# Light-following robot car for classrooms

**Who and why**
- Science teachers of pupils aged about 11 to 15 need a small wheeled robot that follows a hand torch.
- Pupils should be able to trace and probe how light becomes movement. The class does no programming.

**What it must do**
- Drive toward a torch ahead, turn toward one up to 30° to either side, and stop when the light goes.
- Stand still in ordinary room light. The teacher can adjust this with a screwdriver.
- Reach 0.3 m/s on a fresh battery, on smooth, level indoor floors.
- Turn round within a 350 mm circle.
- Drive for 20 minutes on one battery.

**Limits**
- Storage space: 180 × 180 × 150 mm, with a removable group name card and no outside supply lead.
- Mass: at most 500 g with battery.
- A hand may press down on the middle of the top with 50 N.
- A pupil may hold both wheels still; nothing may be damaged.

**Must fit**
- One 9 V block battery, IEC 6LR61, in a compartment that needs a tool to open.
- Outside supply of 9 to 12 V, 1 A, through a 5.5 × 2.1 mm plug, centre positive.
- Class add-on parts with M3 screws at 12.7 mm spacing.

**Making it**
- 2,000 a year.
- The maker builds science kits by hand at benches. Parts must find their own places without measuring.
- Only simple tools that open in one straight line are justified.

The designer's answer:

## What the classroom asks of it

The hard cases are a pupil's hand and a tight turn. Driving is light work. The pieces add up to about 440 g at full nominal weight, or 4.3 N. If rolling takes 5% of that, the tyres must push 0.22 N.

A 50 N press at mid-deck, 30 mm ahead of the axle, splits between the wheels and a front support 71 mm ahead:

- Front support: 50 × 30/71 = 21 N, about 23 N with the car's weight.
- Each wheel: 50 × 41/71/2 = 14 N, about 16 N with weight.

## Choices at the limits

| Question | Chosen | Rejected, and why |
|---|---|---|
| Steering | Two driven wheels and a ball castor | Steered front axle: at 71 mm wheelbase and 30° lock it sweeps a circle of about 415 mm, over the 350 allowed. Four driven wheels: four stalled motors draw about 1.8 A from a 1 A adaptor. |
| Control | One light cell and trimmer per side, switching a motor bridge's input directly | Microcontroller: it would work, but hides the decision in code that pupils can't probe. |
| Chassis | Flat steel deck with three welded brackets | One folded blank: saves nine spot welds, but needs a rectangle of about 36,000 mm² against 24,500 for separate pieces. Screwed brackets: 3.4 mm holes in both pieces, 44 mm apart, let an axle skew 1°. |
| Wheel | 70 mm | 50 mm: 120 rpm gives 0.31 m/s free, so it falls below 0.3 under load. |

## Turning toward the torch

Each sensor runs the motor on the opposite side. Light on the left runs the right wheel, and the car swings about its stopped left tyre. Both lit means forward; both dark means stop.

The sensors stand 50 mm apart. Each cell tips 45° forward and turns 15° outward. A level lamp dead ahead gives each cell cos 15° × sin 45° = 0.68 of its beam. At 30° aside, the nearer cell gets cos 15°/cos 45° = 1.4 times the other. A trimmer on each board sets its threshold.

Light fades with distance squared, so at one setting the 1.4 ratio alone would steer only over a √1.4 = 1.2-fold range. A black shade on each cell's inner side therefore darkens it when the torch is 30° to the other side. The cell's far edge lies 5.6 mm from the shade, which must reach 5.6/tan 30° = 9.7 mm ahead of that edge. It reaches 10.9 mm, so the cell is dark from about 28°. At 18 mm high, the shade also covers a torch held 45° up.

The shade is part of a moulded seat, whose slope sets the cell's two angles.

## Drive and supply

Each wheel has a bought 48:1 gear motor, rated 0.02 N m and 0.08 N m at stall. Rolling needs 0.22 N × 35 mm = 7.7 N mm even when one motor does it all. Behind the bridge, about 30 N mm is available at start on a fresh battery.

The motor's 20 ohm winding keeps the stall current within the bridge's rating. At 12 V, roughly 3.2 V is lost in the input diode and bridge, so a stalled motor draws 8.8/20 = 0.44 A. The L293D bears 0.6 A per channel. Two stalled motors and the logic need about 0.92 A of the supply's 1 A, too close on a rough loss: it must be measured. Each motor also has a 0.2 A resetting fuse. The fuses, diodes and regulator are specified for the driver board but not drawn.

The battery lies in a bought box under the deck, between the motors. The box's screwed lid needs a tool, and its slide switch stands up behind the deck. Diodes keep an adaptor from charging the battery.

The socket for the outside supply is soldered to the back of the driver board, beside the signal terminal, where it fits without a larger board. A trailing lead with battery snaps would free that room, but a block clipped to its live end is short-circuited and can burn a pupil. With the box switch off, pulling the plug stops the car.

## A deck that takes a hand

The deck is 104 × 120 mm in 1.21 mm steel, with its top 60 mm above the floor. Across 103 mm between the bracket webs, 50 N gives 50 × 103/4 = 1,290 N mm. If only half of the 92 mm net section works, stress is 1,290/11.2 = 115 MPa, below the 140 MPa that soft DC01 bears. At 0.8 mm it would be 263 MPa.

Six 3 mm pilots, half-sheared from the deck, enter 3.2 mm holes in the brackets. Over 44 mm they hold each motor bracket within 0.26°, with no measuring. The motor bolts to the inside of its bracket, can forward. The holes are symmetrical, so one bracket serves both sides. Its web sees 16 N × 8.6 mm = 138 N mm, or 14 MPa in the 39 mm left beside the bore.

The castor bracket's foot points backward under the deck. Its web sees 23 N × 17.4 mm = 400 N mm; at its 46 mm lower end that is 36 MPa. The bought castor is rated 5 kg, or 49 N.

## Pieces and how they are made

| Piece | Material | Process | What it asks of the shape |
|---|---|---|---|
| Deck | Steel DC01 | Turret punched, coated after welding | Flat, few hole sizes, half-sheared pilots |
| Motor brackets (2), castor bracket | Steel DC01 | Laser cut, folded, spot welded, coated | 14 mm flanges for the welds |
| Wheels (2) | ABS | Injection moulded | 1° draft, all features along the axle |
| Cell seats (right and left) | ABS | Injection moulded | Shade and pegs upright with 1° draft, slopes facing up |
| Tyres (2) | Natural rubber | Compression moulded | Grooves parallel to the axle |
| Driver and sensor boards | FR4 | Etched and soldered | Parts on the top face |
| Pads, driver tape, card | Foam | Steel-rule die | Flat outlines |
| Tape flags (6) | Paper tape | Cut and folded | Flat strip |

At 2,000 cars, the 4,000 wheels and tyres justify simple two-part tools. One more small tool moulds both cell seats. The deck and brackets need no dedicated press tool. Gear motors, castor, battery box, connectors, socket and fasteners are bought.

## Boards and leads

The driver board sits right of centre, leaving the 11 mm cable hole open. Its 4 mm foam pad clears the battery box's lock nuts; 3 mm foam tape takes up the solder pins. One sensor pad is a block and the other a wedge. Set by eye, either could sit askew and aim its cell wrongly. Two pegs under each cell seat go through board and pad, the rear one into a 3 mm hole in the deck and the front one into the pit above a pilot. Over 15 mm they hold the cell's aim within 1.6°.

Sensor leads are red for 5 V, green for signal and white for ground, so pupils can follow them. They arch above the deck, pass through latched connectors above the car's right side and return to screw terminals. Motor leads go down through the cable hole and are taped to the motor collars, so a pull doesn't reach the tags.

## Building and repairing it

1. Set the brackets on their pilots, spot weld, then coat.
2. Screw on the castor; bolt in the motors.
3. Stretch on the tyres, push on the wheels and fix each with a screw.
4. Screw up the empty battery box, then stick down the driver pad and board. Slip each sensor pad over its board's pegs and stick both to the deck, rear peg first and shade toward the car's middle.
5. Clamp and latch the leads, fit the battery and set the trimmers.

The battery changes with one screw and a sliding lid. Removing its box is worse: the nuts are under the driver board and its tape, and both must be peeled off.

## Check against the brief

- **Follow a torch to 30°, then stop:** met on paper at 30°, where the shade leaves only the nearer cell lit at any distance that passes its setting. Missed nearer the middle: both wheels may run until the torch lies up to 28° aside, 29.6° with the pegs' play. The driver board must compare the two cells. Stray light off walls and floor is still to be tested.
- **Stand still in room light:** adjustable; to be tested.
- **No programming, signals can be probed:** met, at the terminals' open screws.
- **0.3 m/s:** 0.44 free (120 rpm × π × 70 mm), about 0.33 even if each motor bore the whole rolling load; to be tested.
- **350 mm turning circle:** met, about 290 mm over the leads.
- **20 minutes:** 0.3 A takes 0.1 Ah from a nominal 0.55 Ah; to be tested, since a block battery sags at this current.
- **Storage:** met in 180 × 180 × 150 mm, about 152 long with card, 155 wide and 130 high over the leads.
- **500 g:** met on paper. The working estimate is 382 g and the nominal sum about 440 g; the first car must be weighed.
- **50 N press:** met on paper for the deck, the three brackets and the castor; the wheels, the gear motors' plastic shafts and housings, and the foam tape under the driver board are to be tested.
- **Both wheels held:** currents are within ratings on paper, but the heat isn't shown to be. The block's 0.28 A may never trip a 0.2 A fuse, and leaves 0.28² × 20 = 1.6 W in each winding; on 12 V the bridge makes about 2 × 0.44 × 2.5 = 2.2 W, over the 2 W or so its package sheds. A quicker cut-out must be chosen; fuse action and the bridge's heat are to be tested.
- **Battery and outside supply:** met for fit: the 53.5 × 27 × 18 mm bay takes the largest block, 48.5 × 26.5 × 17.5, and the socket the plug. The diodes, fuses and regulator still need places on the board.
- **12.7 mm add-ons:** met, with a 6 × 6 grid of 4 mm holes, 20 of them clear of the boards.
- **2,000 a year, simple tools:** met; every moulded piece leaves its tool along one line.
- **Parts find their own places:** missed in part; pilots place the brackets, two pegs each sensor pad and board, and a moulded seat each light cell, at the cost of a small tool. But the seats can be swapped, and the driver board is set by eye and needs pegs too.

Weak spots, open where a change is named:

- The sensor leads stand about 19 mm outside the right tyre and can snag; a clip must hold them in.
- The castor cup clears the floor by only 3.4 mm.
- The card must be lifted away before a run.
- The shades stand 9 mm ahead of the deck, so they meet a wall first and need a bumper.
- Each cell seat also fits the other side. Swapped, the shades stand outside and the car turns away from the torch, so the builder must look that both stand inside until a peg set differently on each side, with holes to match, prevents it.
- The plug's push and pull go through the foam tape under the driver board; its hold is to be tested.
- On outside supply the box switch stays off, or the car runs on from its battery when the plug is pulled; a selector switch must replace it.

design.py (build123d, millimetres) builds the pieces and their assembly, and ends with product, the parts list, where each made piece names the folder of its shop programs. Its other words: bodies: what moves as one, the first standing still; joins: how the copies of a body hold; joints: a tree, each at 0 in the pose drawn; loose: taken away before the rest moves; couples: gears, screws, belts and cables; rolls: how it runs on the floor; cables: drawn only; order: each copy with the way it comes from, and how far; show: about six seconds of the product at work; along: threaded on before the wire is fixed; in_place: wound, tied or threaded where it sits; yearly: how many are made in a year; spec: the ratings, loads, sizes and flows of such a product; drives: what moves each axis. Part 1 of 2:

FILE: design.py
"""Light following robot car. It faces -y, the origin is on the floor under the axle, and its own left is +x."""

import math

from build123d import *


UP = (Align.CENTER, Align.CENTER, Align.MIN)
DOWN = (Align.CENTER, Align.CENTER, Align.MAX)
SIDES = {"right": -1, "left": 1}  # copies come in this order

# Chassis: three brackets, each set on two pilots and spot welded under the deck
SHEET = 1.21  # 18 gauge
BEND_R = 1.2
WELD_FLANGE = 14
DECK_W = 104
DECK_FRONT, DECK_REAR = -89, 31
DECK_TOP = 60
DECK_UNDER = DECK_TOP - SHEET
DECK_CORNER = 15
DECK_REAR_CORNER = 2
PILOT_D, PILOT_H, PILOT_HOLE, PILOT_IN = 3, 0.7, 3.2, 11  # half-sheared pegs under the deck, so far in from its edges
SIDE_PILOTS, NOSE_PILOTS = (-22, 22), (-25, 25)  # along each flange
PILOTS = [(side * (DECK_W / 2 - PILOT_IN), y) for side in (-1, 1) for y in SIDE_PILOTS] + [(x, DECK_FRONT + PILOT_IN) for x in NOSE_PILOTS]
DECK_HOLE = 4
GRID_PITCH, GRID_COUNT, GRID_Y = 12.7, 6, -30
CORNER_HOLES = [(side * x, y) for side in (-1, 1) for x, y in ((42.5, -70), (37.5, -80))]
CABLE_HOLE, CABLE_HOLE_AT = 11, (25.4, -4.6)  # passes a motor lead's receptacle, 10.5 over its wings
M3_CLEAR = 3.4
BRACKET_L = 62
BRACKET_LOW = 16  # above the floor
BRACKET_CORNER = 8
BRACKET_BORE = 13.75  # also takes a nut-mounted gear motor
PEG_HOLE, PEG_HOLES = 4.5, 8
NOSE_TOP_W, NOSE_LOW_W = 62, 46
FOOT_L, FOOT_END_W, FOOT_CORNER, FOOT_HOLE = 35, 22, 6, 14

# Wheel and tyre
TYRE_D, TYRE_W, TYRE_EDGE = 70, 10, 0.8
AXLE_Z = TYRE_D / 2
TRACK = 120
RIBS, GROOVE_W, GROOVE_DEEP = 60, 1, 0.7
TYRE_STRETCH = 0.65  # a side, 2.2%
RIM_D, RIM_WALL = 59, 1.8
BEAD_H, BEAD_W = 0.25, 1.4  # bites into the tyre
DRAFT = 1
WEB, WEB_BELOW, WHEEL_FILLET = 2.4, 0.8, 0.6
SPOKES = 6
SPOKE_EDGE = [(5, 1.8), (18, 6.6), (28.2, 3.2)]  # root, widest place and tip of a petal
DISC_D = 21
HUB_D, HUB_OUT = 12, 4.2
BOSS_D = 9
HUB_RECESS = 5
HUB_PRESS, HUB_SEAT, HUB_FLOOR = 0.04, 7, 1.5
HUB_SCREW_D, HUB_SCREW_L = 2.2, 8
WHEEL_TURN = {"right": 0, "left": -18}

# TT gear motor, in its own frame: the output shaft is z, the wheel's side is up, the can lies toward -x
BOX_W, BOX_T, BOX_BACK, BOX_FRONT, BOX_CORNER = 22.5, 18.8, 11.3, -26.3, 5
BOX_MID = BOX_T / 2
BOX_WALL = 1.2
BOLT_X, BOLT_SPAN, BOLT_HOLE = 20.5, 17.5, 3.1
PEG_X, PEG_D, PEG_H = 11, 4, 2
LUG_X = 14.3
BOX_SCREWS = [(7.4, -7.2), (7.4, 7.2)]
SHAFT_D, SHAFT_FLAT, SHAFT_OUT, SHAFT_SHOULDER = 5.4, 3.7, 9, 1
COLLAR_D, COLLAR_FLAT, COLLAR_END = 22.4, 17.2, -38
CAN_D, CAN_FLAT, CAN_WALL = 20, 15, 0.5  # size 130
CAN_FRONT, CAN_END, CAP_END = -27.5, -48, -52.5
CAP_BOSS_D, CAP_BOSS_L = 10, 2
SPINDLE_D, SPINDLE_TIP, SPINDLE_END = 2, -20.8, -55.7
BUSH_D, NOSE_D, NOSE_L = 4, 6, 1.6
CORE_D, CORE_X, CORE_L = 12.8, -37.5, 9
COMMUTATOR_D, COMMUTATOR_X, COMMUTATOR_L = 3.4, -48.6, 5
TAG_X, TAG_Y, TAG_Z = -50, 4, -0.8
STRAP_W, STRAP_T, HOOK_X = 12, 0.5, -32
MOTOR_TAPE_W = 10
MODULE, SHIFT, BACKLASH = 0.5, 0.4, 0.05
MOTOR_TEETH, CROWN_TEETH = 8, 20
STAGES = [(10, 28), (8, 22), (8, 20)]  # pinion and wheel, from the output back to the crown gear: 48.1 to 1 in all
PIN_D, PIN_SIDE = 1.5, 3.5
GEAR_LOW, GEAR_HIGH, GEAR_HUB_D, END_PLAY = 2.75, 16.05, 2.5, 0.15

# Ball castor
CASTOR_Y, CASTOR_H = -71, 20
CASTOR_FLANGE, CASTOR_PCD, CASTOR_CUP, CASTOR_T = 30, 23, 17, 0.6
BALL_D, SMALL_BALL_D = 12.7, 1.6

# Driver board, in its own frame
PCB = 1.6
PITCH, POST = 2.54, 0.64
LEAD_D, LEAD_IN, LEAD_OUT = 0.5, 1.5, 1.2  # a part's lead: its length in the part and under the board
DRIVER_W, DRIVER_L, DRIVER_AT = 50, 55, (-18.5, 0.5)
DRIVER_HOLE, DRIVER_HOLE_SPAN = 3.2, (38, 41)
DRIVER_PAD_T = 4
DRIVER_TAPE = (32, 38, 3)
NUT_ROOM, TIP_ROOM = 8, 4  # holes in pad and tape over the battery box's screws
PAD_CORNER = 0.5
CHIP_AT, CHIP_PINS, CHIP_ROWS = (0, -1), 8, 7.62  # DIP-16
SOCKET_H = 4.4
TERMINAL_PITCH, TERMINAL_FRONT, TERMINAL_BACK, TERMINAL_H, TERMINAL_CAGE = 5, 4, 3.6, 10, 3.8
TERMINALS = {"5 V": (-19, -6.5, -90), "signals": (2, 23.5, 180), "left": (19, -6.5, 90), "right": (19, 7, 90)}  # x, y, turn
JUMPERS = [(-12.7, -10), (12.7, 4.08)]
XH_AT, XH_PITCH, XH_H = (-9, 23), 2.5, 7  # JST XH socket for the battery

# Sensor boards, in their own frame
SENSOR_W, SENSOR_L, SENSOR_SPAN, SENSOR_Y = 14, 32, 50, -72
SENSOR_HOLE, SENSOR_PEGS = 2.8, [(9, 10), (-6, 8.2)]  # the seat's pegs: place along the board, and length; the front one ends in the pit of a nose pilot
SENSOR_PAD_T = 6
BLOCK_PAD_L = 29
WEDGE_PAD = [(-2.5, -12.5), (2.5, -12.5), (5, 12.5), (-5, 12.5)]
HEADER_AT, HEADER_H = (0, 14.3), 8
TRIMMER_AT, TRIMMER_SIZE = (-2.7, 0.5), (6.6, 7, 4.9)
TRIMMER_PINS = [(-PITCH, 1), (0, 1 - PITCH), (PITCH, 1)]
CELL_AT, CELL_D, CELL_T, CELL_PITCH = (0, -12), 5.1, 2, 3.4
CELL_TILT, CELL_SPLAY = 45, 15  # its leads are bent so that it looks ahead, and out to its own side
CELL_KNEE, CELL_NECK = 2.5, 1.8  # from the board up to the bend, and on to the cell
CELL_FLAT = 4.3
SEAT_T, SEAT_PRESS = 1.6, 0.04
SEAT_FLOOR = [(0, -14.6, 8.4, 2.6), (0, -6, 8.4, 4.8), (2.6, 1.4, 3.2, 19.6), (1.1, 9, 6.2, 4.4)]  # x, y, width, length; it passes beside the trimmer
SHADE_IN, SHADE_TIP = 2.6, -26  # its face toward the cell, and its front end: the far cell is dark from 28 degrees
SHADE_T, SHADE_L, SHADE_H = 1.5, 22, 18
CELL_LEADS = {"inner": -1, "outer": 1}
TEST_PADS = [(-5, -13.5), (5, -13.5)]
SOLDER_D, SOLDER_L = 1.7, 2.8

# Card
CARD_W, CARD_H, CARD_T, CARD_X, CARD_LEAN = 58, 54, 4, 8, 14
CARD_AWAY = 100  # it is set aside before a run

# Supply
BATTERY_W, BATTERY_T, BATTERY_L = 26.5, 17.5, 46.2  # IEC 6LR61 at its largest
STUD_PITCH, STUD_D, STUD_H, STUD_CUP = 12.7, 5.8, 2.3, 8.6  # IEC 6LR61 snap terminals

# Battery box, in its own frame: the closed face is z = 0, the origin lies between its screws and the switch toward +x
CASE_AT = (-GRID_PITCH / 2, GRID_Y + GRID_PITCH * (GRID_COUNT - 1) / 2)  # under the deck's last row of holes
CASE_SCREWS = [(CASE_AT[0], CASE_AT[1] + way * GRID_PITCH) for way in (-1, 1)]  # on the deck: a hole of the grid, and one more behind it
CASE_FRONT, CASE_REAR, CASE_W, CASE_WALL, CASE_FLOOR = -27.5, 40.5, 30.5, 1.5, 2
BAY_L, BAY_W, BAY_T = 53.5, 27, 18  # shut on all six sides round any IEC 6LR61 block
BAY_END, BAY_TOP = CASE_FRONT + CASE_WALL + BAY_L, CASE_FLOOR + BAY_T
LID_T, LID_DOVETAIL, LID_PLAY, LID_SCREW_AT = 1.5, 0.75, 0.1, (36, -8)
CONTACT_W, CONTACT_T, CONTACT_L, CONTACT_TAG = 8, 0.4, 13, 6
SPRING_WIRE, SPRING_D, SPRING_COILS = 0.7, 9, 3  # 10 long when free, 1.1 N/mm: 6 N on the longest block and 3.5 N on the shortest
SWITCH_AT, SWITCH_SIZE, SWITCH_PITCH = (34, 4), (6.9, 12.7, 8), 4.7  # slide switch, 3 A
LEVER_SIZE, SLIDER, LEVER_TRAVEL = (3, 4, 4), (5, 7, 2), 4
OUTLET_X, OUTLET_Z = 31.5, 13.5  # where the leads leave

# DC barrel socket 5.5 x 2.1; its origin is the centre pin's terminal, and the plug enters from -y
DC_SOCKET_PIN = 2.0  # centre pin
DC_SOCKET_MOUTH = 6.4  # opening for the plug
DC_SOCKET_WIDE = 9  # body width
DC_SOCKET_HIGH = 11  # height of the front block
DC_SOCKET_BLOCK = 3.5  # length of the front block
DC_SOCKET_LEN = 14.5  # body length
DC_SOCKET_FRONT = 13.7  # from the origin to the front face
DC_SOCKET_AXIS = 6.5  # the plug's axis above the board
DC_SOCKET_DEEP = 9.5  # depth that the plug enters
DC_SOCKET_SLEEVE = 6  # from the origin forward to the sleeve's terminal
DC_SOCKET_SIDE = [4.7, 3]  # the switch's terminal: sideways, forward
DC_SOCKET_TAB = [2.4, 0.4, 3.5]  # terminals: width, thickness, length below the board
DC_SOCKET_AT = (12.4, 16.8)  # on the driver board, turned so that the plug enters from the back; its front is level with the deck's rear edge

# Leads, in-line connectors and tape flags
WIRE_D, THIN_WIRE_D = 1.5, 1.1
SM_PITCH, PLUG_L, RECEPTACLE_L, PLUG_IN = 2.5, 14, 11, 6  # JST SM
FLAG_W, FLAG_TAIL, TAPE_T = 12, 8, 0.2
FLAG_GAP, FLAG_FLAT, FLAG_R, FLAG_SLOPE = WIRE_D, 2 * WIRE_D, 0.5, 40


def pin_places():
    """The gear pins, from the output shaft toward the motor; each stands a centre distance from the last."""
    places = [(0, 0)]
    for stage, y in zip(STAGES, (PIN_SIDE, -PIN_SIDE, 0)):
        x0, y0 = places[-1]
        places.append((x0 - math.sqrt((MODULE * sum(stage) / 2) ** 2 - (y - y0) ** 2), y))
    return places[1:]


PINS = pin_places()


# Chassis

def make_deck():
    with BuildPart() as deck:
        with BuildSketch() as plate:
            with Locations((0, (DECK_FRONT + DECK_REAR) / 2)):
                Rectangle(DECK_W, DECK_REAR - DECK_FRONT)
            fillet(plate.vertices().group_by(Axis.Y)[0], DECK_CORNER)
            fillet(plate.vertices().group_by(Axis.Y)[-1], DECK_REAR_CORNER)
            with Locations((0, GRID_Y)):
                with GridLocations(GRID_PITCH, GRID_PITCH, GRID_COUNT, GRID_COUNT):
                    Circle(DECK_HOLE / 2, mode=Mode.SUBTRACT)
            with Locations(*CORNER_HOLES, CASE_SCREWS[1]):
                Circle(DECK_HOLE / 2, mode=Mode.SUBTRACT)
            with Locations(CABLE_HOLE_AT):
                Circle(CABLE_HOLE / 2, mode=Mode.SUBTRACT)
            with Locations(*[(sign * SENSOR_SPAN / 2, SENSOR_Y + SENSOR_PEGS[0][0]) for sign in SIDES.values()]):  # for the sensors' rear pegs
                Circle(PILOT_D / 2, mode=Mode.SUBTRACT)
        extrude(amount=SHEET)
        with Locations(*PILOTS):  # a peg below, a pit above
            Cylinder(PILOT_D / 2, PILOT_H, align=DOWN)
            with Locations((0, 0, SHEET)):
                Cylinder(PILOT_D / 2, PILOT_H, align=DOWN, mode=Mode.SUBTRACT)
    return deck.part


def make_motor_bracket():
    """Origin on the outer face, level with the deck's underside; the holes are symmetric, so one piece serves both sides."""
    high = DECK_UNDER - BRACKET_LOW
    with BuildPart() as bracket:
        with BuildSketch(Plane.XZ) as section:
            Polygon((0, 0), (-WELD_FLANGE, 0), (-WELD_FLANGE, -SHEET), (-SHEET, -SHEET), (-SHEET, -high), (0, -high), align=None)
            fillet(section.vertices().sort_by_distance((0, 0, 0))[0], BEND_R + SHEET)
            fillet(section.vertices().sort_by_distance((-SHEET, -SHEET, 0))[0], BEND_R)
        extrude(amount=BRACKET_L / 2, both=True)
        fillet(bracket.edges().filter_by(Axis.X).group_by(Axis.Z)[0], BRACKET_CORNER)
        with BuildSketch(Plane.YZ):
            with Locations((0, AXLE_Z - DECK_UNDER)):
                Circle(BRACKET_BORE / 2)
                with PolarLocations(PEG_X, PEG_HOLES):
                    Circle(PEG_HOLE / 2)
                with GridLocations(2 * BOLT_X, BOLT_SPAN, 2, 2):
                    Circle(M3_CLEAR / 2)
        extrude(amount=-SHEET, mode=Mode.SUBTRACT)
        with Locations(*[(-PILOT_IN, y) for y in SIDE_PILOTS]):
            Hole(PILOT_HOLE / 2, SHEET)
    return bracket.part


def make_castor_bracket():
    """Origin on the front face, level with the deck's underside; flange and foot point backward."""
    high, bend = DECK_UNDER - CASTOR_H, BEND_R + SHEET
    with BuildPart() as bracket:
        with BuildSketch(Plane.YZ) as section:
            Polygon((0, 0), (0, -high), (FOOT_L, -high), (FOOT_L, SHEET - high), (SHEET, SHEET - high), (SHEET, -SHEET), (WELD_FLANGE, -SHEET), (WELD_FLANGE, 0), align=None)
            outer, inner = section.vertices().group_by(Axis.X)[:2]
            fillet(outer, bend)
            fillet([section.vertices().sort_by_distance(corner)[0] for corner in inner], BEND_R)
        extrude(amount=NOSE_TOP_W / 2, both=True)
        with BuildSketch(Plane.XZ):  # the web narrows between its bends
            edge = [(NOSE_LOW_W / 2, -high), (NOSE_LOW_W / 2, bend - high), (NOSE_TOP_W / 2, -bend), (NOSE_TOP_W / 2, 0)]
            Polygon(*edge, *[(-x, z) for x, z in reversed(edge)], align=None)
        extrude(amount=-FOOT_L, mode=Mode.INTERSECT)
        with BuildSketch(Plane.XY.offset(-high)):  # and the foot toward its end
            with Locations((0, bend)):
                Rectangle(NOSE_TOP_W, FOOT_L, align=(Align.CENTER, Align.MIN))
            Polygon((-NOSE_LOW_W / 2, bend), (NOSE_LOW_W / 2, bend), (FOOT_END_W / 2, FOOT_L), (-FOOT_END_W / 2, FOOT_L), align=None, mode=Mode.SUBTRACT)
            with Locations((0, CASTOR_Y - DECK_FRONT)):
                Circle(FOOT_HOLE / 2)
                with PolarLocations(CASTOR_PCD / 2, 3, 90):
                    Circle(M3_CLEAR / 2)
        extrude(amount=SHEET, mode=Mode.SUBTRACT)
        fillet(bracket.edges().filter_by(Axis.Z).group_by(Axis.Y)[-1], FOOT_CORNER)
        with Locations(*[(x, PILOT_IN) for x in NOSE_PILOTS]):
            Hole(PILOT_HOLE / 2, SHEET)
    return bracket.part


# Wheels

SHAFT_END = DECK_W / 2 - SHEET + SHAFT_OUT - TRACK / 2  # from the wheel's middle; the hub's floor is screwed down on it


def two_flats(diameter, across):
    with BuildSketch() as outline:
        Circle(diameter / 2)
        Rectangle(diameter, across, mode=Mode.INTERSECT)
    return outline.sketch


def make_wheel():
    """The parting lies on z = 0, the outer face looks up."""
    rim, half = RIM_D / 2, TYRE_W / 2
    lean = half * math.tan(math.radians(DRAFT))
    with BuildPart() as wheel:
        with BuildSketch(Plane.XZ):
            edge = [(rim + BEAD_H, BEAD_W / 2), (rim, BEAD_W), (rim - lean, half), (rim - RIM_WALL + lean, half), (rim - RIM_WALL, 0)]
            Polygon(*edge, *[(r, -z) for r, z in reversed(edge[:-1])], align=None)
        revolve(axis=Axis.Z)
        with BuildSketch(Plane.XY.offset(-WEB_BELOW)) as petal:
            with BuildLine():
                upper = ThreePointArc(*SPOKE_EDGE)
                lower = ThreePointArc(*[(x, -y) for x, y in SPOKE_EDGE])
                Line(upper @ 0, lower @ 0)
                Line(upper @ 1, lower @ 1)
            make_face()
            add([petal.sketch_local.rotate(Axis.Z, 360 * k / SPOKES) for k in range(1, SPOKES)])
            Circle(DISC_D / 2)
            fillet(petal.vertices().sort_by_distance((0, 0, 0))[:SPOKES], WHEEL_FILLET)
        extrude(amount=WEB)
        on_rim = wheel.edges().filter_by(lambda edge: abs(math.hypot((edge @ 0.5).X, (edge @ 0.5).Y) - rim + RIM_WALL) < lean / 2)
        fillet(on_rim.filter_by(lambda edge: edge.length < 3 * SPOKE_EDGE[-1][1]), WHEEL_FILLET)  # petals into the rim
        for diameter, length in ((HUB_D, HUB_OUT), (BOSS_D, SHAFT_END - HUB_SEAT)):
            with BuildSketch():
                Circle(diameter / 2)
            extrude(amount=length, taper=DRAFT)
        fillet(wheel.faces().filter_by(Plane.XY).sort_by(Axis.Z)[-2].edges(), 0.5)
        fillet([root.edge() for face in wheel.faces().filter_by(Plane.XY) for root in face.inner_wires() if root.length < math.pi * DISC_D], WHEEL_FILLET)
        with BuildSketch(Plane.XY.offset(SHAFT_END)):  # TT motor shaft, 5.4 with two flats
            add(two_flats(SHAFT_D - HUB_PRESS, SHAFT_FLAT - HUB_PRESS))
        extrude(amount=-HUB_SEAT, mode=Mode.SUBTRACT)
        with BuildSketch(Plane.XY.offset(SHAFT_END + HUB_FLOOR)):
            Circle(HUB_RECESS / 2)
        extrude(amount=HUB_OUT, taper=-DRAFT, mode=Mode.SUBTRACT)
        Hole(HUB_SCREW_D / 2 + 0.2)
        chamfer(wheel.faces().sort_by(Axis.Z)[0].inner_wires()[0].edges(), 0.3)
    return wheel.part


def make_tyre():
    with BuildPart() as tyre:
        with BuildSketch():
            Circle(TYRE_D / 2)
            Circle(RIM_D / 2 - TYRE_STRETCH, mode=Mode.SUBTRACT)
        extrude(amount=TYRE_W / 2, both=True)
        rings = tyre.edges().filter_by(GeomType.CIRCLE).sort_by(SortBy.RADIUS)
        fillet(rings[2:], TYRE_EDGE)
        chamfer(rings[:2], 0.5)
        with BuildSketch():
            with PolarLocations(TYRE_D / 2, RIBS, 180 / RIBS):
                SlotOverall(2 * GROOVE_DEEP, GROOVE_W)
        extrude(amount=TYRE_W, both=True, mode=Mode.SUBTRACT)
    return tyre.part


# Foam board and tape

PAD_HOLES = [(x - DRIVER_AT[0], y - DRIVER_AT[1]) for x, y in CASE_SCREWS]


def foam_block(width, length, thick, hole=0, places=PAD_HOLES):
    with BuildPart() as block:
        with BuildSketch():
            RectangleRounded(width, length, PAD_CORNER)
            if hole:
                with Locations(*places):
                    Circle(hole / 2, mode=Mode.SUBTRACT)
        extrude(amount=thick)
    return block.part


def make_driver_pad():
    return foam_block(DRIVER_W, DRIVER_L, DRIVER_PAD_T, NUT_ROOM)


def make_driver_tape():
    return foam_block(*DRIVER_TAPE, TIP_ROOM)


def make_block_pad():
    return foam_block(SENSOR_W, BLOCK_PAD_L, SENSOR_PAD_T, SENSOR_HOLE, [(0, y - (BLOCK_PAD_L - SENSOR_L) / 2) for y, _ in SENSOR_PEGS])


def make_wedge_pad():
    with BuildPart() as pad:
        with BuildSketch() as outline:
            Polygon(*WEDGE_PAD, align=None)
            fillet(outline.vertices(), PAD_CORNER)
            with Locations(*[(0, y) for y, _ in SENSOR_PEGS]):
                Circle(SENSOR_HOLE / 2, mode=Mode.SUBTRACT)
        extrude(amount=SENSOR_PAD_T)
    return pad.part


def make_card():
    return foam_block(CARD_W, CARD_H, CARD_T)


FLAG_KNEE = (2 * FLAG_R + TAPE_T) * Vector(math.sin(math.radians(FLAG_SLOPE)), 1 - math.cos(math.radians(FLAG_SLOPE)))  # run and fall of the two small folds
FLAG_RAMP = (FLAG_GAP - FLAG_KNEE.Y) / math.sin(math.radians(FLAG_SLOPE))
FLAG_BACK = -FLAG_FLAT / 2 - FLAG_KNEE.X - FLAG_RAMP * math.cos(math.radians(FLAG_SLOPE)) - FLAG_TAIL
FLAG_FOLDS = [(FLAG_GAP / 2, 180, FLAG_FLAT), (FLAG_R, FLAG_SLOPE, FLAG_RAMP), (FLAG_R, -FLAG_SLOPE, FLAG_TAIL)]  # inner radius, angle, and the flat that follows


def make_flag():
    """Paper tape folded round wires that run along x; its ends stick together and point to -y."""
    back = -(FLAG_GAP + TAPE_T) / 2
    with BuildPart() as flag:
        with BuildSketch(Plane.YZ):
            with BuildLine():
                step = Line((FLAG_BACK, back), (FLAG_FLAT / 2, back))
                for radius, angle, length in FLAG_FOLDS:
                    step = JernArc(step @ 1, step % 1, radius + TAPE_T / 2, angle)
                    step = Line(step @ 1, step @ 1 + (step % 1) * length)
            trace(line_width=0.99 * TAPE_T)
        extrude(amount=FLAG_W / 2, both=True)
    return flag.part


# Bare boards

def make_driver_board():
    with BuildPart() as board:
        with BuildSketch():
            Rectangle(DRIVER_W, DRIVER_L)
            with GridLocations(*DRIVER_HOLE_SPAN, 2, 2):
                Circle(DRIVER_HOLE / 2, mode=Mode.SUBTRACT)
            with Locations(*[Location((x, y), turn) for x, y, turn in TERMINALS.values()]):
                with GridLocations(TERMINAL_PITCH, 1, 2, 1):
                    Circle(0.65, mode=Mode.SUBTRACT)
            with Locations(CHIP_AT):
                with GridLocations(PITCH, CHIP_ROWS, CHIP_PINS, 2):
                    Circle(0.4, mode=Mode.SUBTRACT)
            with Locations(*JUMPERS):
                with GridLocations(1, PITCH, 1, 2):
                    Circle(0.5, mode=Mode.SUBTRACT)
            with Locations(Location(DC_SOCKET_AT, 180)):  # slots for the DC socket's terminals
                with Locations((0, 0), (0, -DC_SOCKET_SLEEVE)):
                    Rectangle(DC_SOCKET_TAB[0] + 0.2, DC_SOCKET_TAB[1] + 0.2, mode=Mode.SUBTRACT)
                with Locations((DC_SOCKET_SIDE[0], -DC_SOCKET_SIDE[1])):
                    Rectangle(DC_SOCKET_TAB[1] + 0.2, DC_SOCKET_TAB[0] + 0.2, mode=Mode.SUBTRACT)
            with Locations(XH_AT):
                with GridLocations(XH_PITCH, 1, 2, 1):
                    Circle(0.5, mode=Mode.SUBTRACT)
        extrude(amount=PCB)
    return board.part


def make_sensor_board():
    with BuildPart() as board:
        with BuildSketch():
            Rectangle(SENSOR_W, SENSOR_L)
            with Locations(*[(0, y) for y, _ in SENSOR_PEGS]):
                Circle(SENSOR_HOLE / 2, mode=Mode.SUBTRACT)
            with Locations(HEADER_AT):
                with GridLocations(PITCH, 1, 3, 1):
                    Circle(0.5, mode=Mode.SUBTRACT)
            with Locations(TRIMMER_AT):
                with Locations(*TRIMMER_PINS):
                    Circle(0.4, mode=Mode.SUBTRACT)
            with Locations(CELL_AT):
                with GridLocations(CELL_PITCH, 1, 2, 1):
                    Circle(0.4, mode=Mode.SUBTRACT)
            with Locations(*TEST_PADS):
                Circle(0.35, mode=Mode.SUBTRACT)
        extrude(amount=PCB)
    return board.part


# Cell seats, each standing on its sensor board at z = 0

def cell_seat(side):
    """A saddle that sets the cell's angles, a shade on its inner side, and two pegs through board and pad into the deck."""
    sign = SIDES[side]
    turn, tilt = math.radians(sign * CELL_SPLAY), math.radians(CELL_TILT)

    def spot(along, out):
        """Up along the cell's back from its middle, and out from the bend of its leads."""
        return along * math.cos(tilt) - out * math.sin(tilt), CELL_KNEE + along * math.sin(tilt) + out * math.cos(tilt)

    toe, heel = spot(-CELL_FLAT / 2, CELL_NECK + 1), spot(-CELL_FLAT / 2, CELL_NECK)
    ledge, top = spot(-0.9, CELL_NECK), spot(2, CELL_NECK)
    with BuildPart() as seat:
        with BuildSketch():
            for x, y, wide, long in SEAT_FLOOR:
                with Locations((x, y)):
                    Rectangle(wide, long)
        extrude(amount=SEAT_T)
        for half, edge in ((1.1, [(5, 0), (5, SEAT_T), top]), (2, [(ledge[0], 0), ledge])):  # a rib between the leads, and a wider ledge before them
            with BuildSketch(Plane((*CELL_AT, 0), x_dir=(-math.sin(turn), math.cos(turn), 0), z_dir=(math.cos(turn), math.sin(turn), 0))):
                Polygon((toe[0], 0), *edge, heel, toe, align=None)
            extrude(amount=half, both=True)
        with BuildSketch():
            with Locations((-sign * (SHADE_IN + SHADE_T / 2), SHADE_TIP)):
                Rectangle(SHADE_T, SHADE_L, align=(Align.CENTER, Align.MIN))
        extrude(amount=SHADE_H, taper=DRAFT)
        for y, length in SENSOR_PEGS:
            root = (SENSOR_HOLE + SEAT_PRESS) / 2
            with Locations((0, y, 0)):
                Cone(root - length * math.tan(math.radians(DRAFT)), root, length, align=DOWN)
    return seat.part


def make_right_cell_seat():
    return cell_seat("right")


def make_left_cell_seat():
    return cell_seat("left")


# Bought: parts on the boards, each standing on z = 0

def make_terminal_housing():
    """The wires enter from -y."""
    with BuildPart() as housing:
        with BuildSketch(Plane.YZ):
            Polygon((-TERMINAL_FRONT, 0), (TERMINAL_BACK, 0), (TERMINAL_BACK, 6.4), (TERMINAL_BACK - 0.8, 6.4), (TERMINAL_BACK - 1, TERMINAL_H), (1.4 - TERMINAL_FRONT, TERMINAL_H), (-TERMINAL_FRONT, 6.4), align=None)
        extrude(amount=TERMINAL_PITCH, both=True)
        with GridLocations(TERMINAL_PITCH, 1, 2, 1):
            with Locations((0, -TERMINAL_FRONT, 1.2)):
                Box(TERMINAL_CAGE, TERMINAL_FRONT + 2.4, 5.2, align=(Align.CENTER, Align.MIN, Align.MIN), mode=Mode.SUBTRACT)
            with Locations((0, 0, 6)):
                Cylinder(1.9, TERMINAL_H, align=UP, mode=Mode.SUBTRACT)
            Cylinder(0.55, 4, mode=Mode.SUBTRACT)
    return housing.part


def make_terminal_clamps():
    with BuildPart() as clamps:
        with GridLocations(TERMINAL_PITCH, 1, 2, 1):
            with Locations((0, 0, 1.2)):
                Box(TERMINAL_CAGE, 4.8, 5.2, align=UP)
                Cylinder(0.5, 5, align=DOWN)  # solder pin
            with Locations((0, 0, 2)):
                Box(TERMINAL_CAGE - 0.6, 6, 2.6, align=UP, mode=Mode.SUBTRACT)
            with Locations((0, 0, 3.6)):
                Cylinder(1.25, 3, align=UP)  # screw, run down on the wire
            with Locations((0, 0, 6.4)):
                Cylinder(1.8, 1.8, align=UP)
            with Locations((0, 0, 8.2)):
                Box(4, 0.6, 1.6, mode=Mode.SUBTRACT)
    return clamps.part


def make_chip_socket():
    with BuildPart() as socket:
        Box(CHIP_PINS * PITCH, CHIP_ROWS + PITCH, SOCKET_H, align=UP)
        with Locations((0, 0, SOCKET_H)):
            Box(CHIP_PINS * PITCH, CHIP_ROWS - PITCH, 1.2, align=DOWN, mode=Mode.SUBTRACT)
        with GridLocations(PITCH, CHIP_ROWS, CHIP_PINS, 2):
            Box(0.5, 0.3, SOCKET_H, align=UP, mode=Mode.SUBTRACT)
    return socket.part


def make_chip():
    with BuildPart() as chip:
        with Locations((0, 0, SOCKET_H + 0.4)):
            Box(19.3, 6.4, 3.3, align=UP)
        chamfer(chip.faces().sort_by(Axis.Z)[-1].edges(), 0.3)
        with Locations((-19.3 / 2, 0, SOCKET_H + 3)):
            Cylinder(1, 1, align=UP, mode=Mode.SUBTRACT)  # notch at pin 1
    return chip.part


def make_chip_legs():
    """The chip's legs, carried on by the socket's contacts to their solder tails."""
    with BuildPart() as legs:
        with GridLocations(PITCH, CHIP_ROWS, CHIP_PINS, 2):
            with Locations((0, 0, SOCKET_H)):
                Box(1.4, 0.3, 2.2, align=UP)
                Box(0.5, 0.3, SOCKET_H + PCB + LEAD_OUT, align=DOWN)
        with Locations((0, 0, SOCKET_H + 1.9)):
            with GridLocations(PITCH, 7, CHIP_PINS, 2):
                Box(1.4, 0.6, 0.3, align=UP)
    return legs.part


def header_pins(count, high):
    with BuildPart() as pins:
        with Locations((0, 0, high)):
            with GridLocations(PITCH, 1, count, 1):
                Box(POST, POST, high + PCB + LEAD_OUT, align=DOWN)
    return pins.part


def make_jumper_pins():
    with BuildPart() as pins:
        add(header_pins(2, HEADER_H))
        with Locations((0, 0, HEADER_H)):
            Box(PITCH, POST, 0.4, align=DOWN)  # the cap's link
    return pins.part


def make_jumper_cap():
    with BuildPart() as cap:
        Box(2 * PITCH, PITCH, PITCH, align=UP)
        chamfer(cap.edges().filter_by(Axis.Z), 0.3)
        with Locations((0, 0, PITCH)):
            Box(2 * PITCH, PITCH, 6, align=UP)
        add(make_jumper_pins(), mode=Mode.SUBTRACT)
    return cap.part


def make_header_pins():
    return header_pins(3, HEADER_H)


def make_header_bar():
    with BuildPart() as bar:
        with BuildSketch():
            Rectangle(3 * PITCH, PITCH)
            with GridLocations(PITCH, PITCH, 4, 2):
                Rectangle(0.6, 0.6, rotation=45, mode=Mode.SUBTRACT)
        extrude(amount=PITCH)
        with GridLocations(PITCH, 1, 3, 1):
            Box(POST - 0.04, POST - 0.04, PITCH, align=UP, mode=Mode.SUBTRACT)
    return bar.part


def make_solder_bead():
    """Joins a wire to a header's pin, whose tip is at z = 0."""
    with BuildPart() as bead:
        Cylinder(SOLDER_D / 2, SOLDER_L, align=DOWN)
        fillet(bead.edges().group_by(Axis.Z)[0], 0.7)
        Box(POST, POST, SOLDER_L, align=DOWN, mode=Mode.SUBTRACT)
    return bead.part


def make_battery_socket():
    with BuildPart() as socket:
        Box(7.4, 5.75, XH_H, align=UP)
        with Locations((0, 0, 1.8)):
            Box(5.9, 4.25, XH_H, align=UP, mode=Mode.SUBTRACT)
            with Locations((0, -2.5, 0)):
                Box(1.4, 1, XH_H, align=UP, mode=Mode.SUBTRACT)  # keyway
        add(make_battery_socket_pins(), mode=Mode.SUBTRACT)
    return socket.part


def make_battery_socket_pins():
    with BuildPart() as pins:
        with Locations((0, 0, XH_H - 0.5)):
            with GridLocations(XH_PITCH, 1, 2, 1):
                Box(POST, POST, XH_H - 0.5 + PCB + LEAD_OUT, align=DOWN)
    return pins.part


def make_battery_plug():
    with BuildPart() as plug:
        with Locations((0, 0, 1.8)):
            Box(5.7, 4.05, 7.5, align=UP)
            with Locations((0, -2.3, 0)):
                Box(1.2, 0.8, 7.5, align=UP)  # key
        with GridLocations(XH_PITCH, 1, 2, 1):
            Box(POST - 0.04, POST - 0.04, XH_H, align=UP, mode=Mode.SUBTRACT)  # the contacts grip the posts
            with Locations((0, 0, XH_H - 0.5)):
                Cylinder(0.7, XH_H, align=UP, mode=Mode.SUBTRACT)
    return plug.part


def make_trimmer():
    wide, long, high = TRIMMER_SIZE
    with BuildPart() as body:
        Box(wide, long, high, align=UP)
        fillet(body.edges().filter_by(Axis.Z), 0.3)
        with GridLocations(wide, 2, 2, 1):
            Box(0.6, 0.8, high, align=UP, mode=Mode.SUBTRACT)
        with Locations((0, 0, high)):
            Cylinder(1.6, 1.4, align=DOWN, mode=Mode.SUBTRACT)
        with Locations(*TRIMMER_PINS):
            Cylinder(LEAD_D / 2, LEAD_IN, align=UP, mode=Mode.SUBTRACT)
    return body.part


def make_trimmer_rotor():
    with BuildPart() as rotor:
        with Locations((0, 0, TRIMMER_SIZE[2])):
            Cylinder(1.6, 1.4, align=DOWN)
            for turn in (45, 135):
                Box(2.5, 0.55, 0.9, rotation=(0, 0, turn), align=DOWN, mode=Mode.SUBTRACT)
    return rotor.part


def make_trimmer_pin():
    with BuildPart() as pin:
        with Locations((0, 0, LEAD_IN)):
            Cylinder(LEAD_D / 2, LEAD_IN + PCB + LEAD_OUT, align=DOWN)
    return pin.part


def make_light_cell():
    with BuildPart() as cell:
        with BuildSketch():
            add(two_flats(CELL_D, CELL_FLAT))
        extrude(amount=CELL_T)
        with BuildSketch(Plane.XY.offset(CELL_T)):  # the winding track between its two combs
            with GridLocations(1, 0.9, 1, 4):
                Rectangle(2.6, 0.3)
            with Locations((1.15, 0.9), (-1.15, 0), (1.15, -0.9)):
                Rectangle(0.3, 0.9)
        extrude(amount=-0.2, mode=Mode.SUBTRACT)
        with GridLocations(CELL_PITCH * math.cos(math.radians(CELL_SPLAY)), 1, 2, 1):
            Cylinder(LEAD_D / 2, LEAD_IN, align=UP, mode=Mode.SUBTRACT)
    return cell.part


def cell_lead(which):
    """Up through the board and bent toward -y; the outer lead of a splayed cell bends higher and ends sooner."""
    tilt = math.radians(CELL_TILT)
    ahead = CELL_LEADS[which] * CELL_PITCH / 2 * math.sin(math.radians(CELL_SPLAY)) / math.sin(tilt)
    knee = Vector(0, 0, CELL_KNEE + ahead * math.cos(tilt))
    with BuildPart() as wire:
        with BuildLine():
            FilletPolyline((0, 0, -PCB - LEAD_OUT), knee, knee + Vector(0, -math.sin(tilt), math.cos(tilt)) * (CELL_NECK + LEAD_IN - ahead), radius=2 * LEAD_D)
        with BuildSketch(Plane.XY.offset(-PCB - LEAD_OUT)):
            Circle(LEAD_D / 2)
        sweep()
    return wire.part


def make_light_cell_lead():
    return cell_lead("inner")


def make_light_cell_outer_lead():
    return cell_lead("outer")


# Bought: TT gear motor

def across_motor(x):
    """A plane square to the can's axis, with its own x along the gearbox's width."""
    return Plane((x, 0, BOX_MID), x_dir=(0, 1, 0), z_dir=(1, 0, 0))


def gear_outline(teeth, pinion):
    """Involute teeth at 20 degrees, the first on +x; pinions are shifted out and wheels in."""
    shift, pressure = (SHIFT if pinion else -SHIFT), math.radians(20)
    pitch = MODULE * teeth / 2
    base, root, tip = pitch * math.cos(pressure), pitch + MODULE * (shift - 1.2), pitch + MODULE * (shift + (0.8 if pinion else 0.95))
    thick = MODULE * (math.pi / 2 + 2 * shift * math.tan(pressure)) - BACKLASH

    def flank(radius, tooth, side):
        angle = math.acos(min(1, base / radius))
        half = thick / (2 * pitch) + math.tan(pressure) - pressure - math.tan(angle) + angle
        turn = 2 * math.pi * tooth / teeth + side * half
        return Vector(radius * math.cos(turn), radius * math.sin(turn))

    start, edges = max(base, root + 0.05), []
    for k in range(teeth):
        rise, fall = ([flank(r, k, side) for r in (root, start, (start + tip) / 2, tip)] for side in (-1, 1))
        edges += [Edge.make_line(*rise[:2]), Edge.make_three_point_arc(*rise[1:]), Edge.make_line(rise[3], fall[3])]
        edges += [Edge.make_three_point_arc(*fall[:0:-1]), Edge.make_line(fall[1], fall[0]), Edge.make_line(fall[0], flank(root, k + 1, -1))]
    return Face(Wire(edges))


def gearbox_half(keep):
    bolts = [(-BOLT_X, side * BOLT_SPAN / 2) for side in (-1, 1)]
    with BuildPart() as box:
        with BuildSketch() as outline:
            with Locations(((BOX_BACK + BOX_FRONT) / 2, 0)):
                Rectangle(BOX_BACK - BOX_FRONT, BOX_W)
            fillet(outline.vertices().group_by(Axis.X)[-1], BOX_CORNER)
        extrude(amount=BOX_T)
        with BuildSketch(Plane.XY.offset(BOX_WALL)):  # the gears' room
            add(outline.sketch)
            offset(amount=-BOX_WALL)
            with Locations(*bolts):
                Circle(2.45, mode=Mode.SUBTRACT)
            with Locations(*BOX_SCREWS):
                Circle(2.4, mode=Mode.SUBTRACT)
        extrude(amount=BOX_T - 2 * BOX_WALL, mode=Mode.SUBTRACT)
        with Locations(*PINS):  # sockets of the gear pins
            Cylinder(1.75, GEAR_LOW - END_PLAY, align=UP)
            with Locations((0, 0, BOX_T)):
                Cylinder(1.75, GEAR_LOW - END_PLAY, align=DOWN)
            with Locations((0, 0, BOX_MID)):
                Cylinder(PIN_D / 2, BOX_T - 2 * BOX_WALL, mode=Mode.SUBTRACT)
        with BuildSketch(across_motor(BOX_FRONT)):
            add(two_flats(COLLAR_D, COLLAR_FLAT))
        extrude(amount=COLLAR_END - BOX_FRONT)
        with BuildSketch(across_motor(CAN_FRONT)):
            add(two_flats(CAN_D, CAN_FLAT))
        extrude(amount=COLLAR_END - CAN_FRONT, mode=Mode.SUBTRACT)
        with BuildSketch(across_motor(CAN_FRONT)):
            Circle(NOSE_D / 2)
        extrude(amount=BOX_FRONT + BOX_WALL - CAN_FRONT, mode=Mode.SUBTRACT)
        with Locations((HOOK_X, 0, BOX_MID + (1 if keep == Keep.TOP else -1) * COLLAR_FLAT / 2)):
            Box(2, 5, 2 * STRAP_T)  # hook for the strap
        with BuildSketch(Plane.XY.offset(BOX_MID)):  # lug
            with Locations((LUG_X, 0)):
                Circle(2.7)
                Rectangle(LUG_X - BOX_BACK, 5.4, align=(Align.MAX, Align.CENTER))
                Circle(1.5, mode=Mode.SUBTRACT)
        extrude(amount=1.5, both=True)
        with Locations((0, 0, BOX_T)):
            Cylinder(3.6, SHAFT_SHOULDER - 0.2, align=UP)
            with Locations((-PEG_X, 0)):
                Cylinder(PEG_D / 2, PEG_H, align=UP)
        Cylinder(SHAFT_D / 2 + 0.05, 2 * BOX_T, align=UP, mode=Mode.SUBTRACT)
        with Locations(*bolts):
            Cylinder(BOLT_HOLE / 2, BOX_T, align=UP, mode=Mode.SUBTRACT)
        with Locations(*BOX_SCREWS):
            Cylinder(1.85, 2, align=UP, mode=Mode.SUBTRACT)
            Cylinder(1, BOX_T - 1.5, align=UP, mode=Mode.SUBTRACT)
        split(bisect_by=Plane.XY.offset(BOX_MID), keep=keep)
    return box.part


def make_gearbox_outer_half():
    return gearbox_half(Keep.TOP)


def make_gearbox_inner_half():
    return gearbox_half(Keep.BOTTOM)


def make_gearbox_screw():
    with BuildPart() as screw:
        with Locations((0, 0, 2)):
            Cylinder(1, 14, align=UP)
            Cylinder(1.75, 1.5, align=DOWN)
        for turn in (0, 90):
            Box(2.2, 0.5, 1.4, rotation=(0, 0, turn), align=UP, mode=Mode.SUBTRACT)
    return screw.part


def make_gear_pin():
    with BuildPart() as pin:
        with Locations((0, 0, BOX_MID)):
            Cylinder(PIN_D / 2, BOX_T - 2 * BOX_WALL)
    return pin.part


def compound_gear(*toothings):
    """A hub that runs on a pin, with toothings (teeth, is a pinion, from, to)."""
    with BuildPart() as gear:
        with Locations((0, 0, GEAR_LOW)):
            Cylinder(GEAR_HUB_D / 2, GEAR_HIGH - GEAR_LOW, align=UP)
        for teeth, pinion, low, high in toothings:
            extrude(Plane.XY.offset(low) * gear_outline(teeth, pinion), amount=high - low, dir=(0, 0, 1))
        Cylinder(PIN_D / 2 + 0.03, BOX_T, align=UP, mode=Mode.SUBTRACT)
    return gear.part


def make_crown_gear():
    pitch, face = MODULE * CROWN_TEETH / 2, BOX_MID - 2.8
    with BuildPart() as tooth:
        with BuildSketch(Plane.YZ.offset(pitch - 0.2)):
            Polygon((-0.5, face), (0.5, face), (0.15, face + 0.95), (-0.15, face + 0.95), align=None)
        extrude(amount=0.75)
    with BuildPart() as gear:
        add(compound_gear((STAGES[2][0], True, face, 11)))
        with BuildSketch(Plane.XY.offset(face)):
            Circle(pitch + 0.6)
            Circle(GEAR_HUB_D / 2, mode=Mode.SUBTRACT)
        extrude(amount=-1.2)
        with PolarLocations(0, CROWN_TEETH):
            add(tooth.part)
    return gear.part


def make_second_gear():
    return compound_gear((STAGES[2][1], False, 8.6, 10.6), (STAGES[1][0], True, 10.6, 13.2))


def make_third_gear():
    return compound_gear((STAGES[1][1], False, 11, 13), (STAGES[0][0], True, 13, GEAR_HIGH))


def make_output_shaft():
    with BuildPart() as shaft:
        Cylinder(SHAFT_D / 2, BOX_T + SHAFT_SHOULDER, align=UP)
        with BuildSketch():
            add(two_flats(SHAFT_D, SHAFT_FLAT))
        extrude(amount=BOX_T + SHAFT_OUT)
        chamfer(shaft.faces().sort_by(Axis.Z)[-1].edges(), 0.3)
        extrude(Plane.XY.offset(13.4) * gear_outline(STAGES[0][1], False), amount=GEAR_HIGH - 13.4, dir=(0, 0, 1))
        with Locations((0, 0, BOX_WALL + END_PLAY), (0, 0, GEAR_HIGH)):
            Cylinder(3.5, GEAR_LOW - BOX_WALL - END_PLAY, align=UP)  # thrust collars
        with Locations((0, 0, BOX_T + SHAFT_OUT)):
            Cylinder(0.85, 7.5, align=DOWN, mode=Mode.SUBTRACT)  # for the wheel's screw
    return shaft.part


def make_motor_can():
    with BuildPart() as can:
        with BuildSketch(across_motor(CAN_FRONT)):
            add(two_flats(CAN_D, CAN_FLAT))
        extrude(amount=CAN_END - CAN_FRONT)
        with BuildSketch(across_motor(CAN_FRONT - CAN_WALL)):
            add(two_flats(CAN_D - 2 * CAN_WALL, CAN_FLAT - 2 * CAN_WALL))
        extrude(amount=CAN_END - CAN_FRONT, mode=Mode.SUBTRACT)
        with Locations(across_motor(CAN_FRONT)):
            Cylinder(NOSE_D / 2, NOSE_L, align=UP)
            Cylinder(BUSH_D / 2, 2 * NOSE_L, mode=Mode.SUBTRACT)
    return can.part


def make_motor_bush():
    with BuildPart() as bush:
        with BuildSketch(across_motor(CAN_FRONT - CAN_WALL)):
            Circle(BUSH_D / 2)
            Circle(SPINDLE_D / 2 + 0.02, mode=Mode.SUBTRACT)
        extrude(amount=NOSE_L + CAN_WALL)
    return bush.part


def make_motor_magnets():
    with BuildPart() as magnets:
        with BuildSketch(across_motor(CORE_X)):
            add(two_flats(CAN_D - 2 * CAN_WALL, 11.5))
            Circle(CORE_D / 2 + 0.35, mode=Mode.SUBTRACT)
        extrude(amount=6.5, both=True)
    return magnets.part


def make_end_cap():
    with BuildPart() as cap:
        with BuildSketch(across_motor(CAN_END)):
            add(two_flats(CAN_D, CAN_FLAT))
        extrude(amount=CAP_END - CAN_END)
        fillet(cap.faces().sort_by(Axis.X)[0].edges(), 0.6)
        with BuildSketch(across_motor(CAN_END)):  # brush room
            add(two_flats(CAN_D - 3, CAN_FLAT - 3))
        extrude(amount=CAP_END + 1.25 - CAN_END, mode=Mode.SUBTRACT)
        with Locations(across_motor(CAP_END)):
            Cylinder(CAP_BOSS_D / 2, CAP_BOSS_L, align=DOWN)
        with Locations(across_motor(CAP_END - CAP_BOSS_L)):
            Cone(2.6, 1.4, 1, align=UP, mode=Mode.SUBTRACT)
            Cylinder(SPINDLE_D / 2 + 0.03, 5, align=UP, mode=Mode.SUBTRACT)
        add(make_brushes(), mode=Mode.SUBTRACT)
    return cap.part


def make_brushes():
    """Two leaves that bear on the commutator and end outside the cap as solder tags."""
    r = COMMUTATOR_D / 2
    with BuildPart() as brushes:
        with BuildSketch(across_motor(TAG_X)):
            inside = [(r, 2), (r, -2), (TAG_Y, -5), (TAG_Y, TAG_Z - BOX_MID)]
            Polygon(*inside, *[(y + 0.25, z) for y, z in reversed(inside)], align=None)
            mirror(about=Plane.YZ)
        extrude(amount=0.9, both=True)
    return brushes.part


def make_rotor():
    """Spindle with its three-pole stack; x is the spindle's axis."""
    with BuildPart() as rotor:
        with BuildSketch(Plane.YZ.offset(CORE_X)):
            Circle(CORE_D / 2)
            Circle(CORE_D / 2 - 0.9, mode=Mode.SUBTRACT)
            with PolarLocations(CORE_D / 2, 3, 60):
                Rectangle(3, 1.8, mode=Mode.SUBTRACT)
            with PolarLocations(3, 3):
                Rectangle(6, 1.6)
            Circle(1.9)
        extrude(amount=CORE_L / 2, both=True)
        with Locations(Plane.YZ.offset(SPINDLE_END)):
            Cylinder(SPINDLE_D / 2, SPINDLE_TIP - SPINDLE_END, align=UP)
        fillet(rotor.faces().sort_by(Axis.X)[0].edges(), 0.4)
        with Locations(Plane.YZ.offset(CAN_FRONT - CAN_WALL - END_PLAY)):
            Cylinder(1.7, 1.5, align=DOWN)  # thrust collar
    return rotor.part


def make_winding():
    """Three coils and the three-segment commutator."""
    with BuildPart() as winding:
        with Locations(Plane.YZ.offset(CORE_X)):
            with PolarLocations(3.45, 3):
                Box(2.7, 4.6, CORE_L + 3)
        fillet(winding.edges().filter_by(lambda edge: abs(edge.length - 2.7) < 0.01), 1.4)
        with Locations(Plane.YZ.offset(COMMUTATOR_X)):
            Cylinder(COMMUTATOR_D / 2, COMMUTATOR_L)
            with PolarLocations(COMMUTATOR_D / 2, 3, 60):
                Box(0.6, 0.25, COMMUTATOR_L, mode=Mode.SUBTRACT)
        add(make_rotor(), mode=Mode.SUBTRACT)
    return winding.part


def make_motor_pinion():
    with BuildPart() as pinion:
        extrude(Plane.YZ.offset(SPINDLE_TIP) * gear_outline(MOTOR_TEETH, True), amount=4, dir=(-1, 0, 0))
        with Locations(Plane.YZ.offset(SPINDLE_TIP)):
            Cylinder(SPINDLE_D / 2, 4, align=DOWN, mode=Mode.SUBTRACT)
    return pinion.part


def make_motor_strap():
    start = HOOK_X + 3
    with BuildPart() as strap:
        with BuildSketch(Plane.XZ) as section:
            for grow, mode in ((STRAP_T, Mode.ADD), (0, Mode.SUBTRACT)):
                edge = [(start, COLLAR_FLAT / 2 + grow), (COLLAR_END - 1, COLLAR_FLAT / 2 + grow), (CAN_END, CAN_FLAT / 2 + grow), (CAP_END - grow, CAN_FLAT / 2 + grow)]
                Polygon(*[(x, BOX_MID + z) for x, z in edge], *[(x, BOX_MID - z) for x, z in reversed(edge)], align=None, mode=mode)
            fillet(section.vertices().group_by(Axis.X)[0], 1)
        extrude(amount=STRAP_W / 2, both=True)
        with BuildSketch(across_motor(CAP_END)):  # an eye round the bearing boss
            Circle(CAN_FLAT / 2 - 0.2)
        extrude(amount=-STRAP_T)
        with BuildSketch(across_motor(CAP_END)):
            RegularPolygon(CAP_BOSS_D / 2 + 0.05, 6, major_radius=False)
        extrude(amount=-STRAP_T, mode=Mode.SUBTRACT)
        with Locations((HOOK_X, 0, BOX_MID)):
            Box(2, 5.2, BOX_T, mode=Mode.SUBTRACT)
        with Locations((TAG_X, 0, 0)):
            Box(2.4, 2 * TAG_Y + 1.2, BOX_MID, mode=Mode.SUBTRACT)  # window for the tags
    return strap.part


def make_motor_tape():
    """Wound round the collar and both leads, so that a pull doesn't reach the tags."""
    strap = COLLAR_FLAT / 2 + STRAP_T
    with BuildPart() as tape:
        with BuildSketch(across_motor(COLLAR_END)):
            for grow, mode in ((TAPE_T, Mode.ADD), (0, Mode.SUBTRACT)):
                add(two_flats(COLLAR_D + 2 * grow, 2 * (strap + grow)), mode=mode)
                edge = [(TAG_Y + 2.5 + grow, -strap), (TAG_Y + 0.4 + grow, -strap - WIRE_D - grow)]
                Polygon(*[(-y, z) for y, z in edge], *reversed(edge), align=None, mode=mode)
        extrude(amount=MOTOR_TAPE_W)
    return tape.part


# Bought: ball castor, hanging from z = 0

BALL_Z = BALL_D / 2 - CASTOR_H


def make_castor_cup():
    outside, lip = CASTOR_CUP / 2, BALL_Z - 3
    mouth = math.sqrt((BALL_D / 2 + 0.1) ** 2 - 2.4 ** 2)
    with BuildPart() as cup:
        with BuildSketch(Plane.XZ) as section:
            Polygon((CASTOR_FLANGE / 2, 0), (outside - CASTOR_T, 0), (outside - CASTOR_T, lip + CASTOR_T), (mouth, lip + CASTOR_T), (mouth, lip), (outside, lip), (outside, -CASTOR_T), (CASTOR_FLANGE / 2, -CASTOR_T), align=None)
            fillet(section.vertices().sort_by_distance((outside, lip, 0))[0], 1.6)
            fillet(section.vertices().sort_by_distance((outside - CASTOR_T, lip + CASTOR_T, 0))[0], 1.6 - CASTOR_T)
        revolve(axis=Axis.Z)
        with PolarLocations(CASTOR_PCD / 2, 3, 90):
            Cylinder(M3_CLEAR / 2, CASTOR_T, align=DOWN, mode=Mode.SUBTRACT)
    return cup.part


def make_castor_seat():
    outside, race = CASTOR_CUP / 2 - CASTOR_T, BALL_D / 2 + SMALL_BALL_D + 0.02
    with BuildPart() as seat:
        with BuildSketch(Plane.XZ):
            with Locations((0, BALL_Z)):
                Circle(race + CASTOR_T)
            with Locations((outside, 0)):
                Rectangle(CASTOR_T, -BALL_Z, align=(Align.MAX, Align.MAX))
            with Locations((0, BALL_Z)):
                Circle(race, mode=Mode.SUBTRACT)
            Rectangle(outside, -BALL_Z - 2.5, align=(Align.MIN, Align.MAX), mode=Mode.INTERSECT)
        revolve(axis=Axis.Z)
    return seat.part


def make_castor_small_balls():
    orbit, tilt = (BALL_D + SMALL_BALL_D) / 2 + 0.02, math.radians(35)
    with BuildPart() as balls:
        with Locations((0, 0, BALL_Z + orbit * math.cos(tilt))):
            with PolarLocations(orbit * math.sin(tilt), 14):
                Sphere(SMALL_BALL_D / 2)
    return balls.part


def make_castor_ball():
    with BuildPart() as ball:
        Sphere(BALL_D / 2)
    return ball.part


# Bought: screws

def pan_screw(length):
    """ISO 7045 M3."""
    with BuildPart() as screw:
        Cylinder(2.8, 2.4, align=UP)
        fillet(screw.edges().group_by(Axis.Z)[-1], 1.3)
        Cylinder(1.5, length, align=DOWN)
        chamfer(screw.edges().group_by(Axis.Z)[0], 0.35)
        with Locations((0, 0, 2.4)):
            for turn in (0, 90):
                Box(3, 0.7, 1.5, rotation=(0, 0, turn), align=DOWN, mode=Mode.SUBTRACT)
    return screw.part


def make_motor_bolt():
    return pan_screw(25)


def make_castor_screw():
    return pan_screw(8)


def make_battery_box_screw():
    """ISO 10642 M3 x 8."""
    with BuildPart() as screw:
        Cylinder(1.5, 8, align=DOWN)
        chamfer(screw.edges().group_by(Axis.Z)[0], 0.3)
        Cone(1.5, 3.36, 1.86, align=DOWN)
        with BuildSketch():
            RegularPolygon(1, 6, major_radius=False)
        extrude(amount=-1.3, mode=Mode.SUBTRACT)
    return screw.part


def tapping_screw():
    """A pan-head screw that forms its own thread."""
    with BuildPart() as screw:
        Cylinder(2.1, 1.8, align=UP)
        fillet(screw.edges().group_by(Axis.Z)[-1], 0.8)
        Cylinder(HUB_SCREW_D / 2, HUB_SCREW_L, align=DOWN)
        chamfer(screw.edges().group_by(Axis.Z)[0], 0.9)
        with Locations((0, 0, 1.8)):
            for turn in (0, 90):
                Box(2, 0.5, 1.1, rotation=(0, 0, turn), align=DOWN, mode=Mode.SUBTRACT)
    return screw.part


def make_wheel_screw():
    return tapping_screw()


def make_lid_screw():
    return tapping_screw()


def make_nut():
    """ISO 10511 M3, with a nylon insert."""
    with BuildPart() as nut:
        with BuildSketch():
            RegularPolygon(2.75, 6, major_radius=False)
        extrude(amount=2.4)
        Cylinder(2.6, 4, align=UP)
        fillet(nut.edges().group_by(Axis.Z)[-1], 0.4)
        Hole(1.5)
    return nut.part


# Bought: battery, its box and DC socket

def make_battery():
    """Its terminals' face lies on z = 0."""
    with BuildPart() as battery:
        Box(BATTERY_W, BATTERY_T, BATTERY_L, align=DOWN)
        fillet(battery.edges().filter_by(Axis.Z), 2.2)
        chamfer(battery.faces().filter_by(Plane.XY).edges(), 0.5)
        add(make_studs(), mode=Mode.SUBTRACT)
    return battery.part

def make_studs():
    """A round stud at +x and a six-sided cup at -x."""
    with BuildPart() as studs:
        with BuildSketch():
            with GridLocations(STUD_PITCH, 1, 2, 1):
                RegularPolygon(STUD_CUP / 2, 6)
        extrude(amount=0.3)
        with BuildSketch(Plane.XY.offset(0.3)):
            with Locations((STUD_PITCH / 2, 0)):
                Circle(STUD_D / 2)
            with Locations((-STUD_PITCH / 2, 0)):
                RegularPolygon(STUD_CUP / 2, 6)
                Circle(STUD_D / 2 - 0.02, mode=Mode.SUBTRACT)
        extrude(amount=STUD_H - 0.3)
        with GridLocations(STUD_PITCH, 1, 2, 1):  # rivets through the plate that carries them
            Cylinder(1.2, 0.8, align=DOWN)
            with Locations((0, 0, -0.8)):
                Cylinder(2, 0.3, align=DOWN)
    return studs.part


BATTERY_Z = BAY_TOP - BATTERY_T / 2  # the block lies on the lid
BATTERY_HEAD = BAY_END - CONTACT_T - STUD_H
CONTACT_SEAT = BAY_TOP - LID_PLAY - CONTACT_T


def lid_slab(play):
    """The lid's dovetail, from the box's front wall out through its rear one."""
    with BuildPart() as slab:
        with BuildSketch(Plane.YZ.offset(CASE_REAR)):
            edge = [(BAY_W / 2 + LID_DOVETAIL - play, BAY_TOP), (BAY_W / 2 - play, BAY_TOP + LID_T)]
            Polygon(*edge, *[(-y, z) for y, z in reversed(edge)], align=None)
        extrude(amount=CASE_FRONT + CASE_WALL + play - CASE_REAR)
    return slab.part


def make_battery_box():
    with BuildPart() as box:
        with BuildSketch():
            with Locations(((CASE_FRONT + CASE_REAR) / 2, 0)):
                RectangleRounded(CASE_REAR - CASE_FRONT, CASE_W, 1)
        extrude(amount=BAY_TOP + LID_T)
        with BuildSketch(Plane.XY.offset(CASE_FLOOR)):
            with Locations(((CASE_FRONT + CASE_REAR) / 2, 0)):
                Rectangle(CASE_REAR - CASE_FRONT - 2 * CASE_WALL, BAY_W)
            with Locations(LID_SCREW_AT):  # boss for the lid's screw
                Circle(2.5, mode=Mode.SUBTRACT)
        extrude(amount=BAY_T, mode=Mode.SUBTRACT)
        with Locations((BAY_END + CASE_WALL / 2, 0)):  # the divider, with a notch for each contact
            Box(CASE_WALL, BAY_W, BAY_TOP, align=UP)
            with Locations((0, 0, CONTACT_SEAT)):
                with GridLocations(1, STUD_PITCH, 1, 2):
                    Box(CASE_WALL, CONTACT_W, LID_T, align=UP, mode=Mode.SUBTRACT)
        with BuildSketch(Plane.XY.offset(CASE_FLOOR)):  # the switch's seat
            with Locations(SWITCH_AT):
                Rectangle(SWITCH_SIZE[0] + 2, SWITCH_SIZE[1] + 2)
                Rectangle(SWITCH_SIZE[0] - 0.04, SWITCH_SIZE[1] - 0.04, mode=Mode.SUBTRACT)
        extrude(amount=3)
        with Locations(Plane.YZ.offset(CASE_FRONT + CASE_WALL)):  # the spring's first coil grips this spigot
            with Locations((0, BATTERY_Z)):
                Cylinder((SPRING_D - SPRING_WIRE) / 2 + 0.02, 2, align=UP)
        add(lid_slab(0), mode=Mode.SUBTRACT)
        with Locations((*LID_SCREW_AT, BAY_TOP)):
            Hole(0.85, HUB_SCREW_L)
        with Locations((0, 0, CASE_FLOOR)):
            with GridLocations(2 * GRID_PITCH, 1, 2, 1):
                CounterSinkHole(M3_CLEAR / 2, 3.36, CASE_FLOOR, 90)
        with Locations(SWITCH_AT):
            Box(LEVER_SIZE[0] + 0.4, LEVER_SIZE[1] + LEVER_TRAVEL, CASE_FLOOR, align=UP, mode=Mode.SUBTRACT)
        with BuildSketch(Plane.XZ.offset(BAY_W / 2)):  # grips the two leads
            with Locations((OUTLET_X, OUTLET_Z)):
                SlotOverall(2 * THIN_WIRE_D + 0.4, THIN_WIRE_D + 0.1, rotation=90)
        extrude(amount=CASE_W, mode=Mode.SUBTRACT)
    return box.part
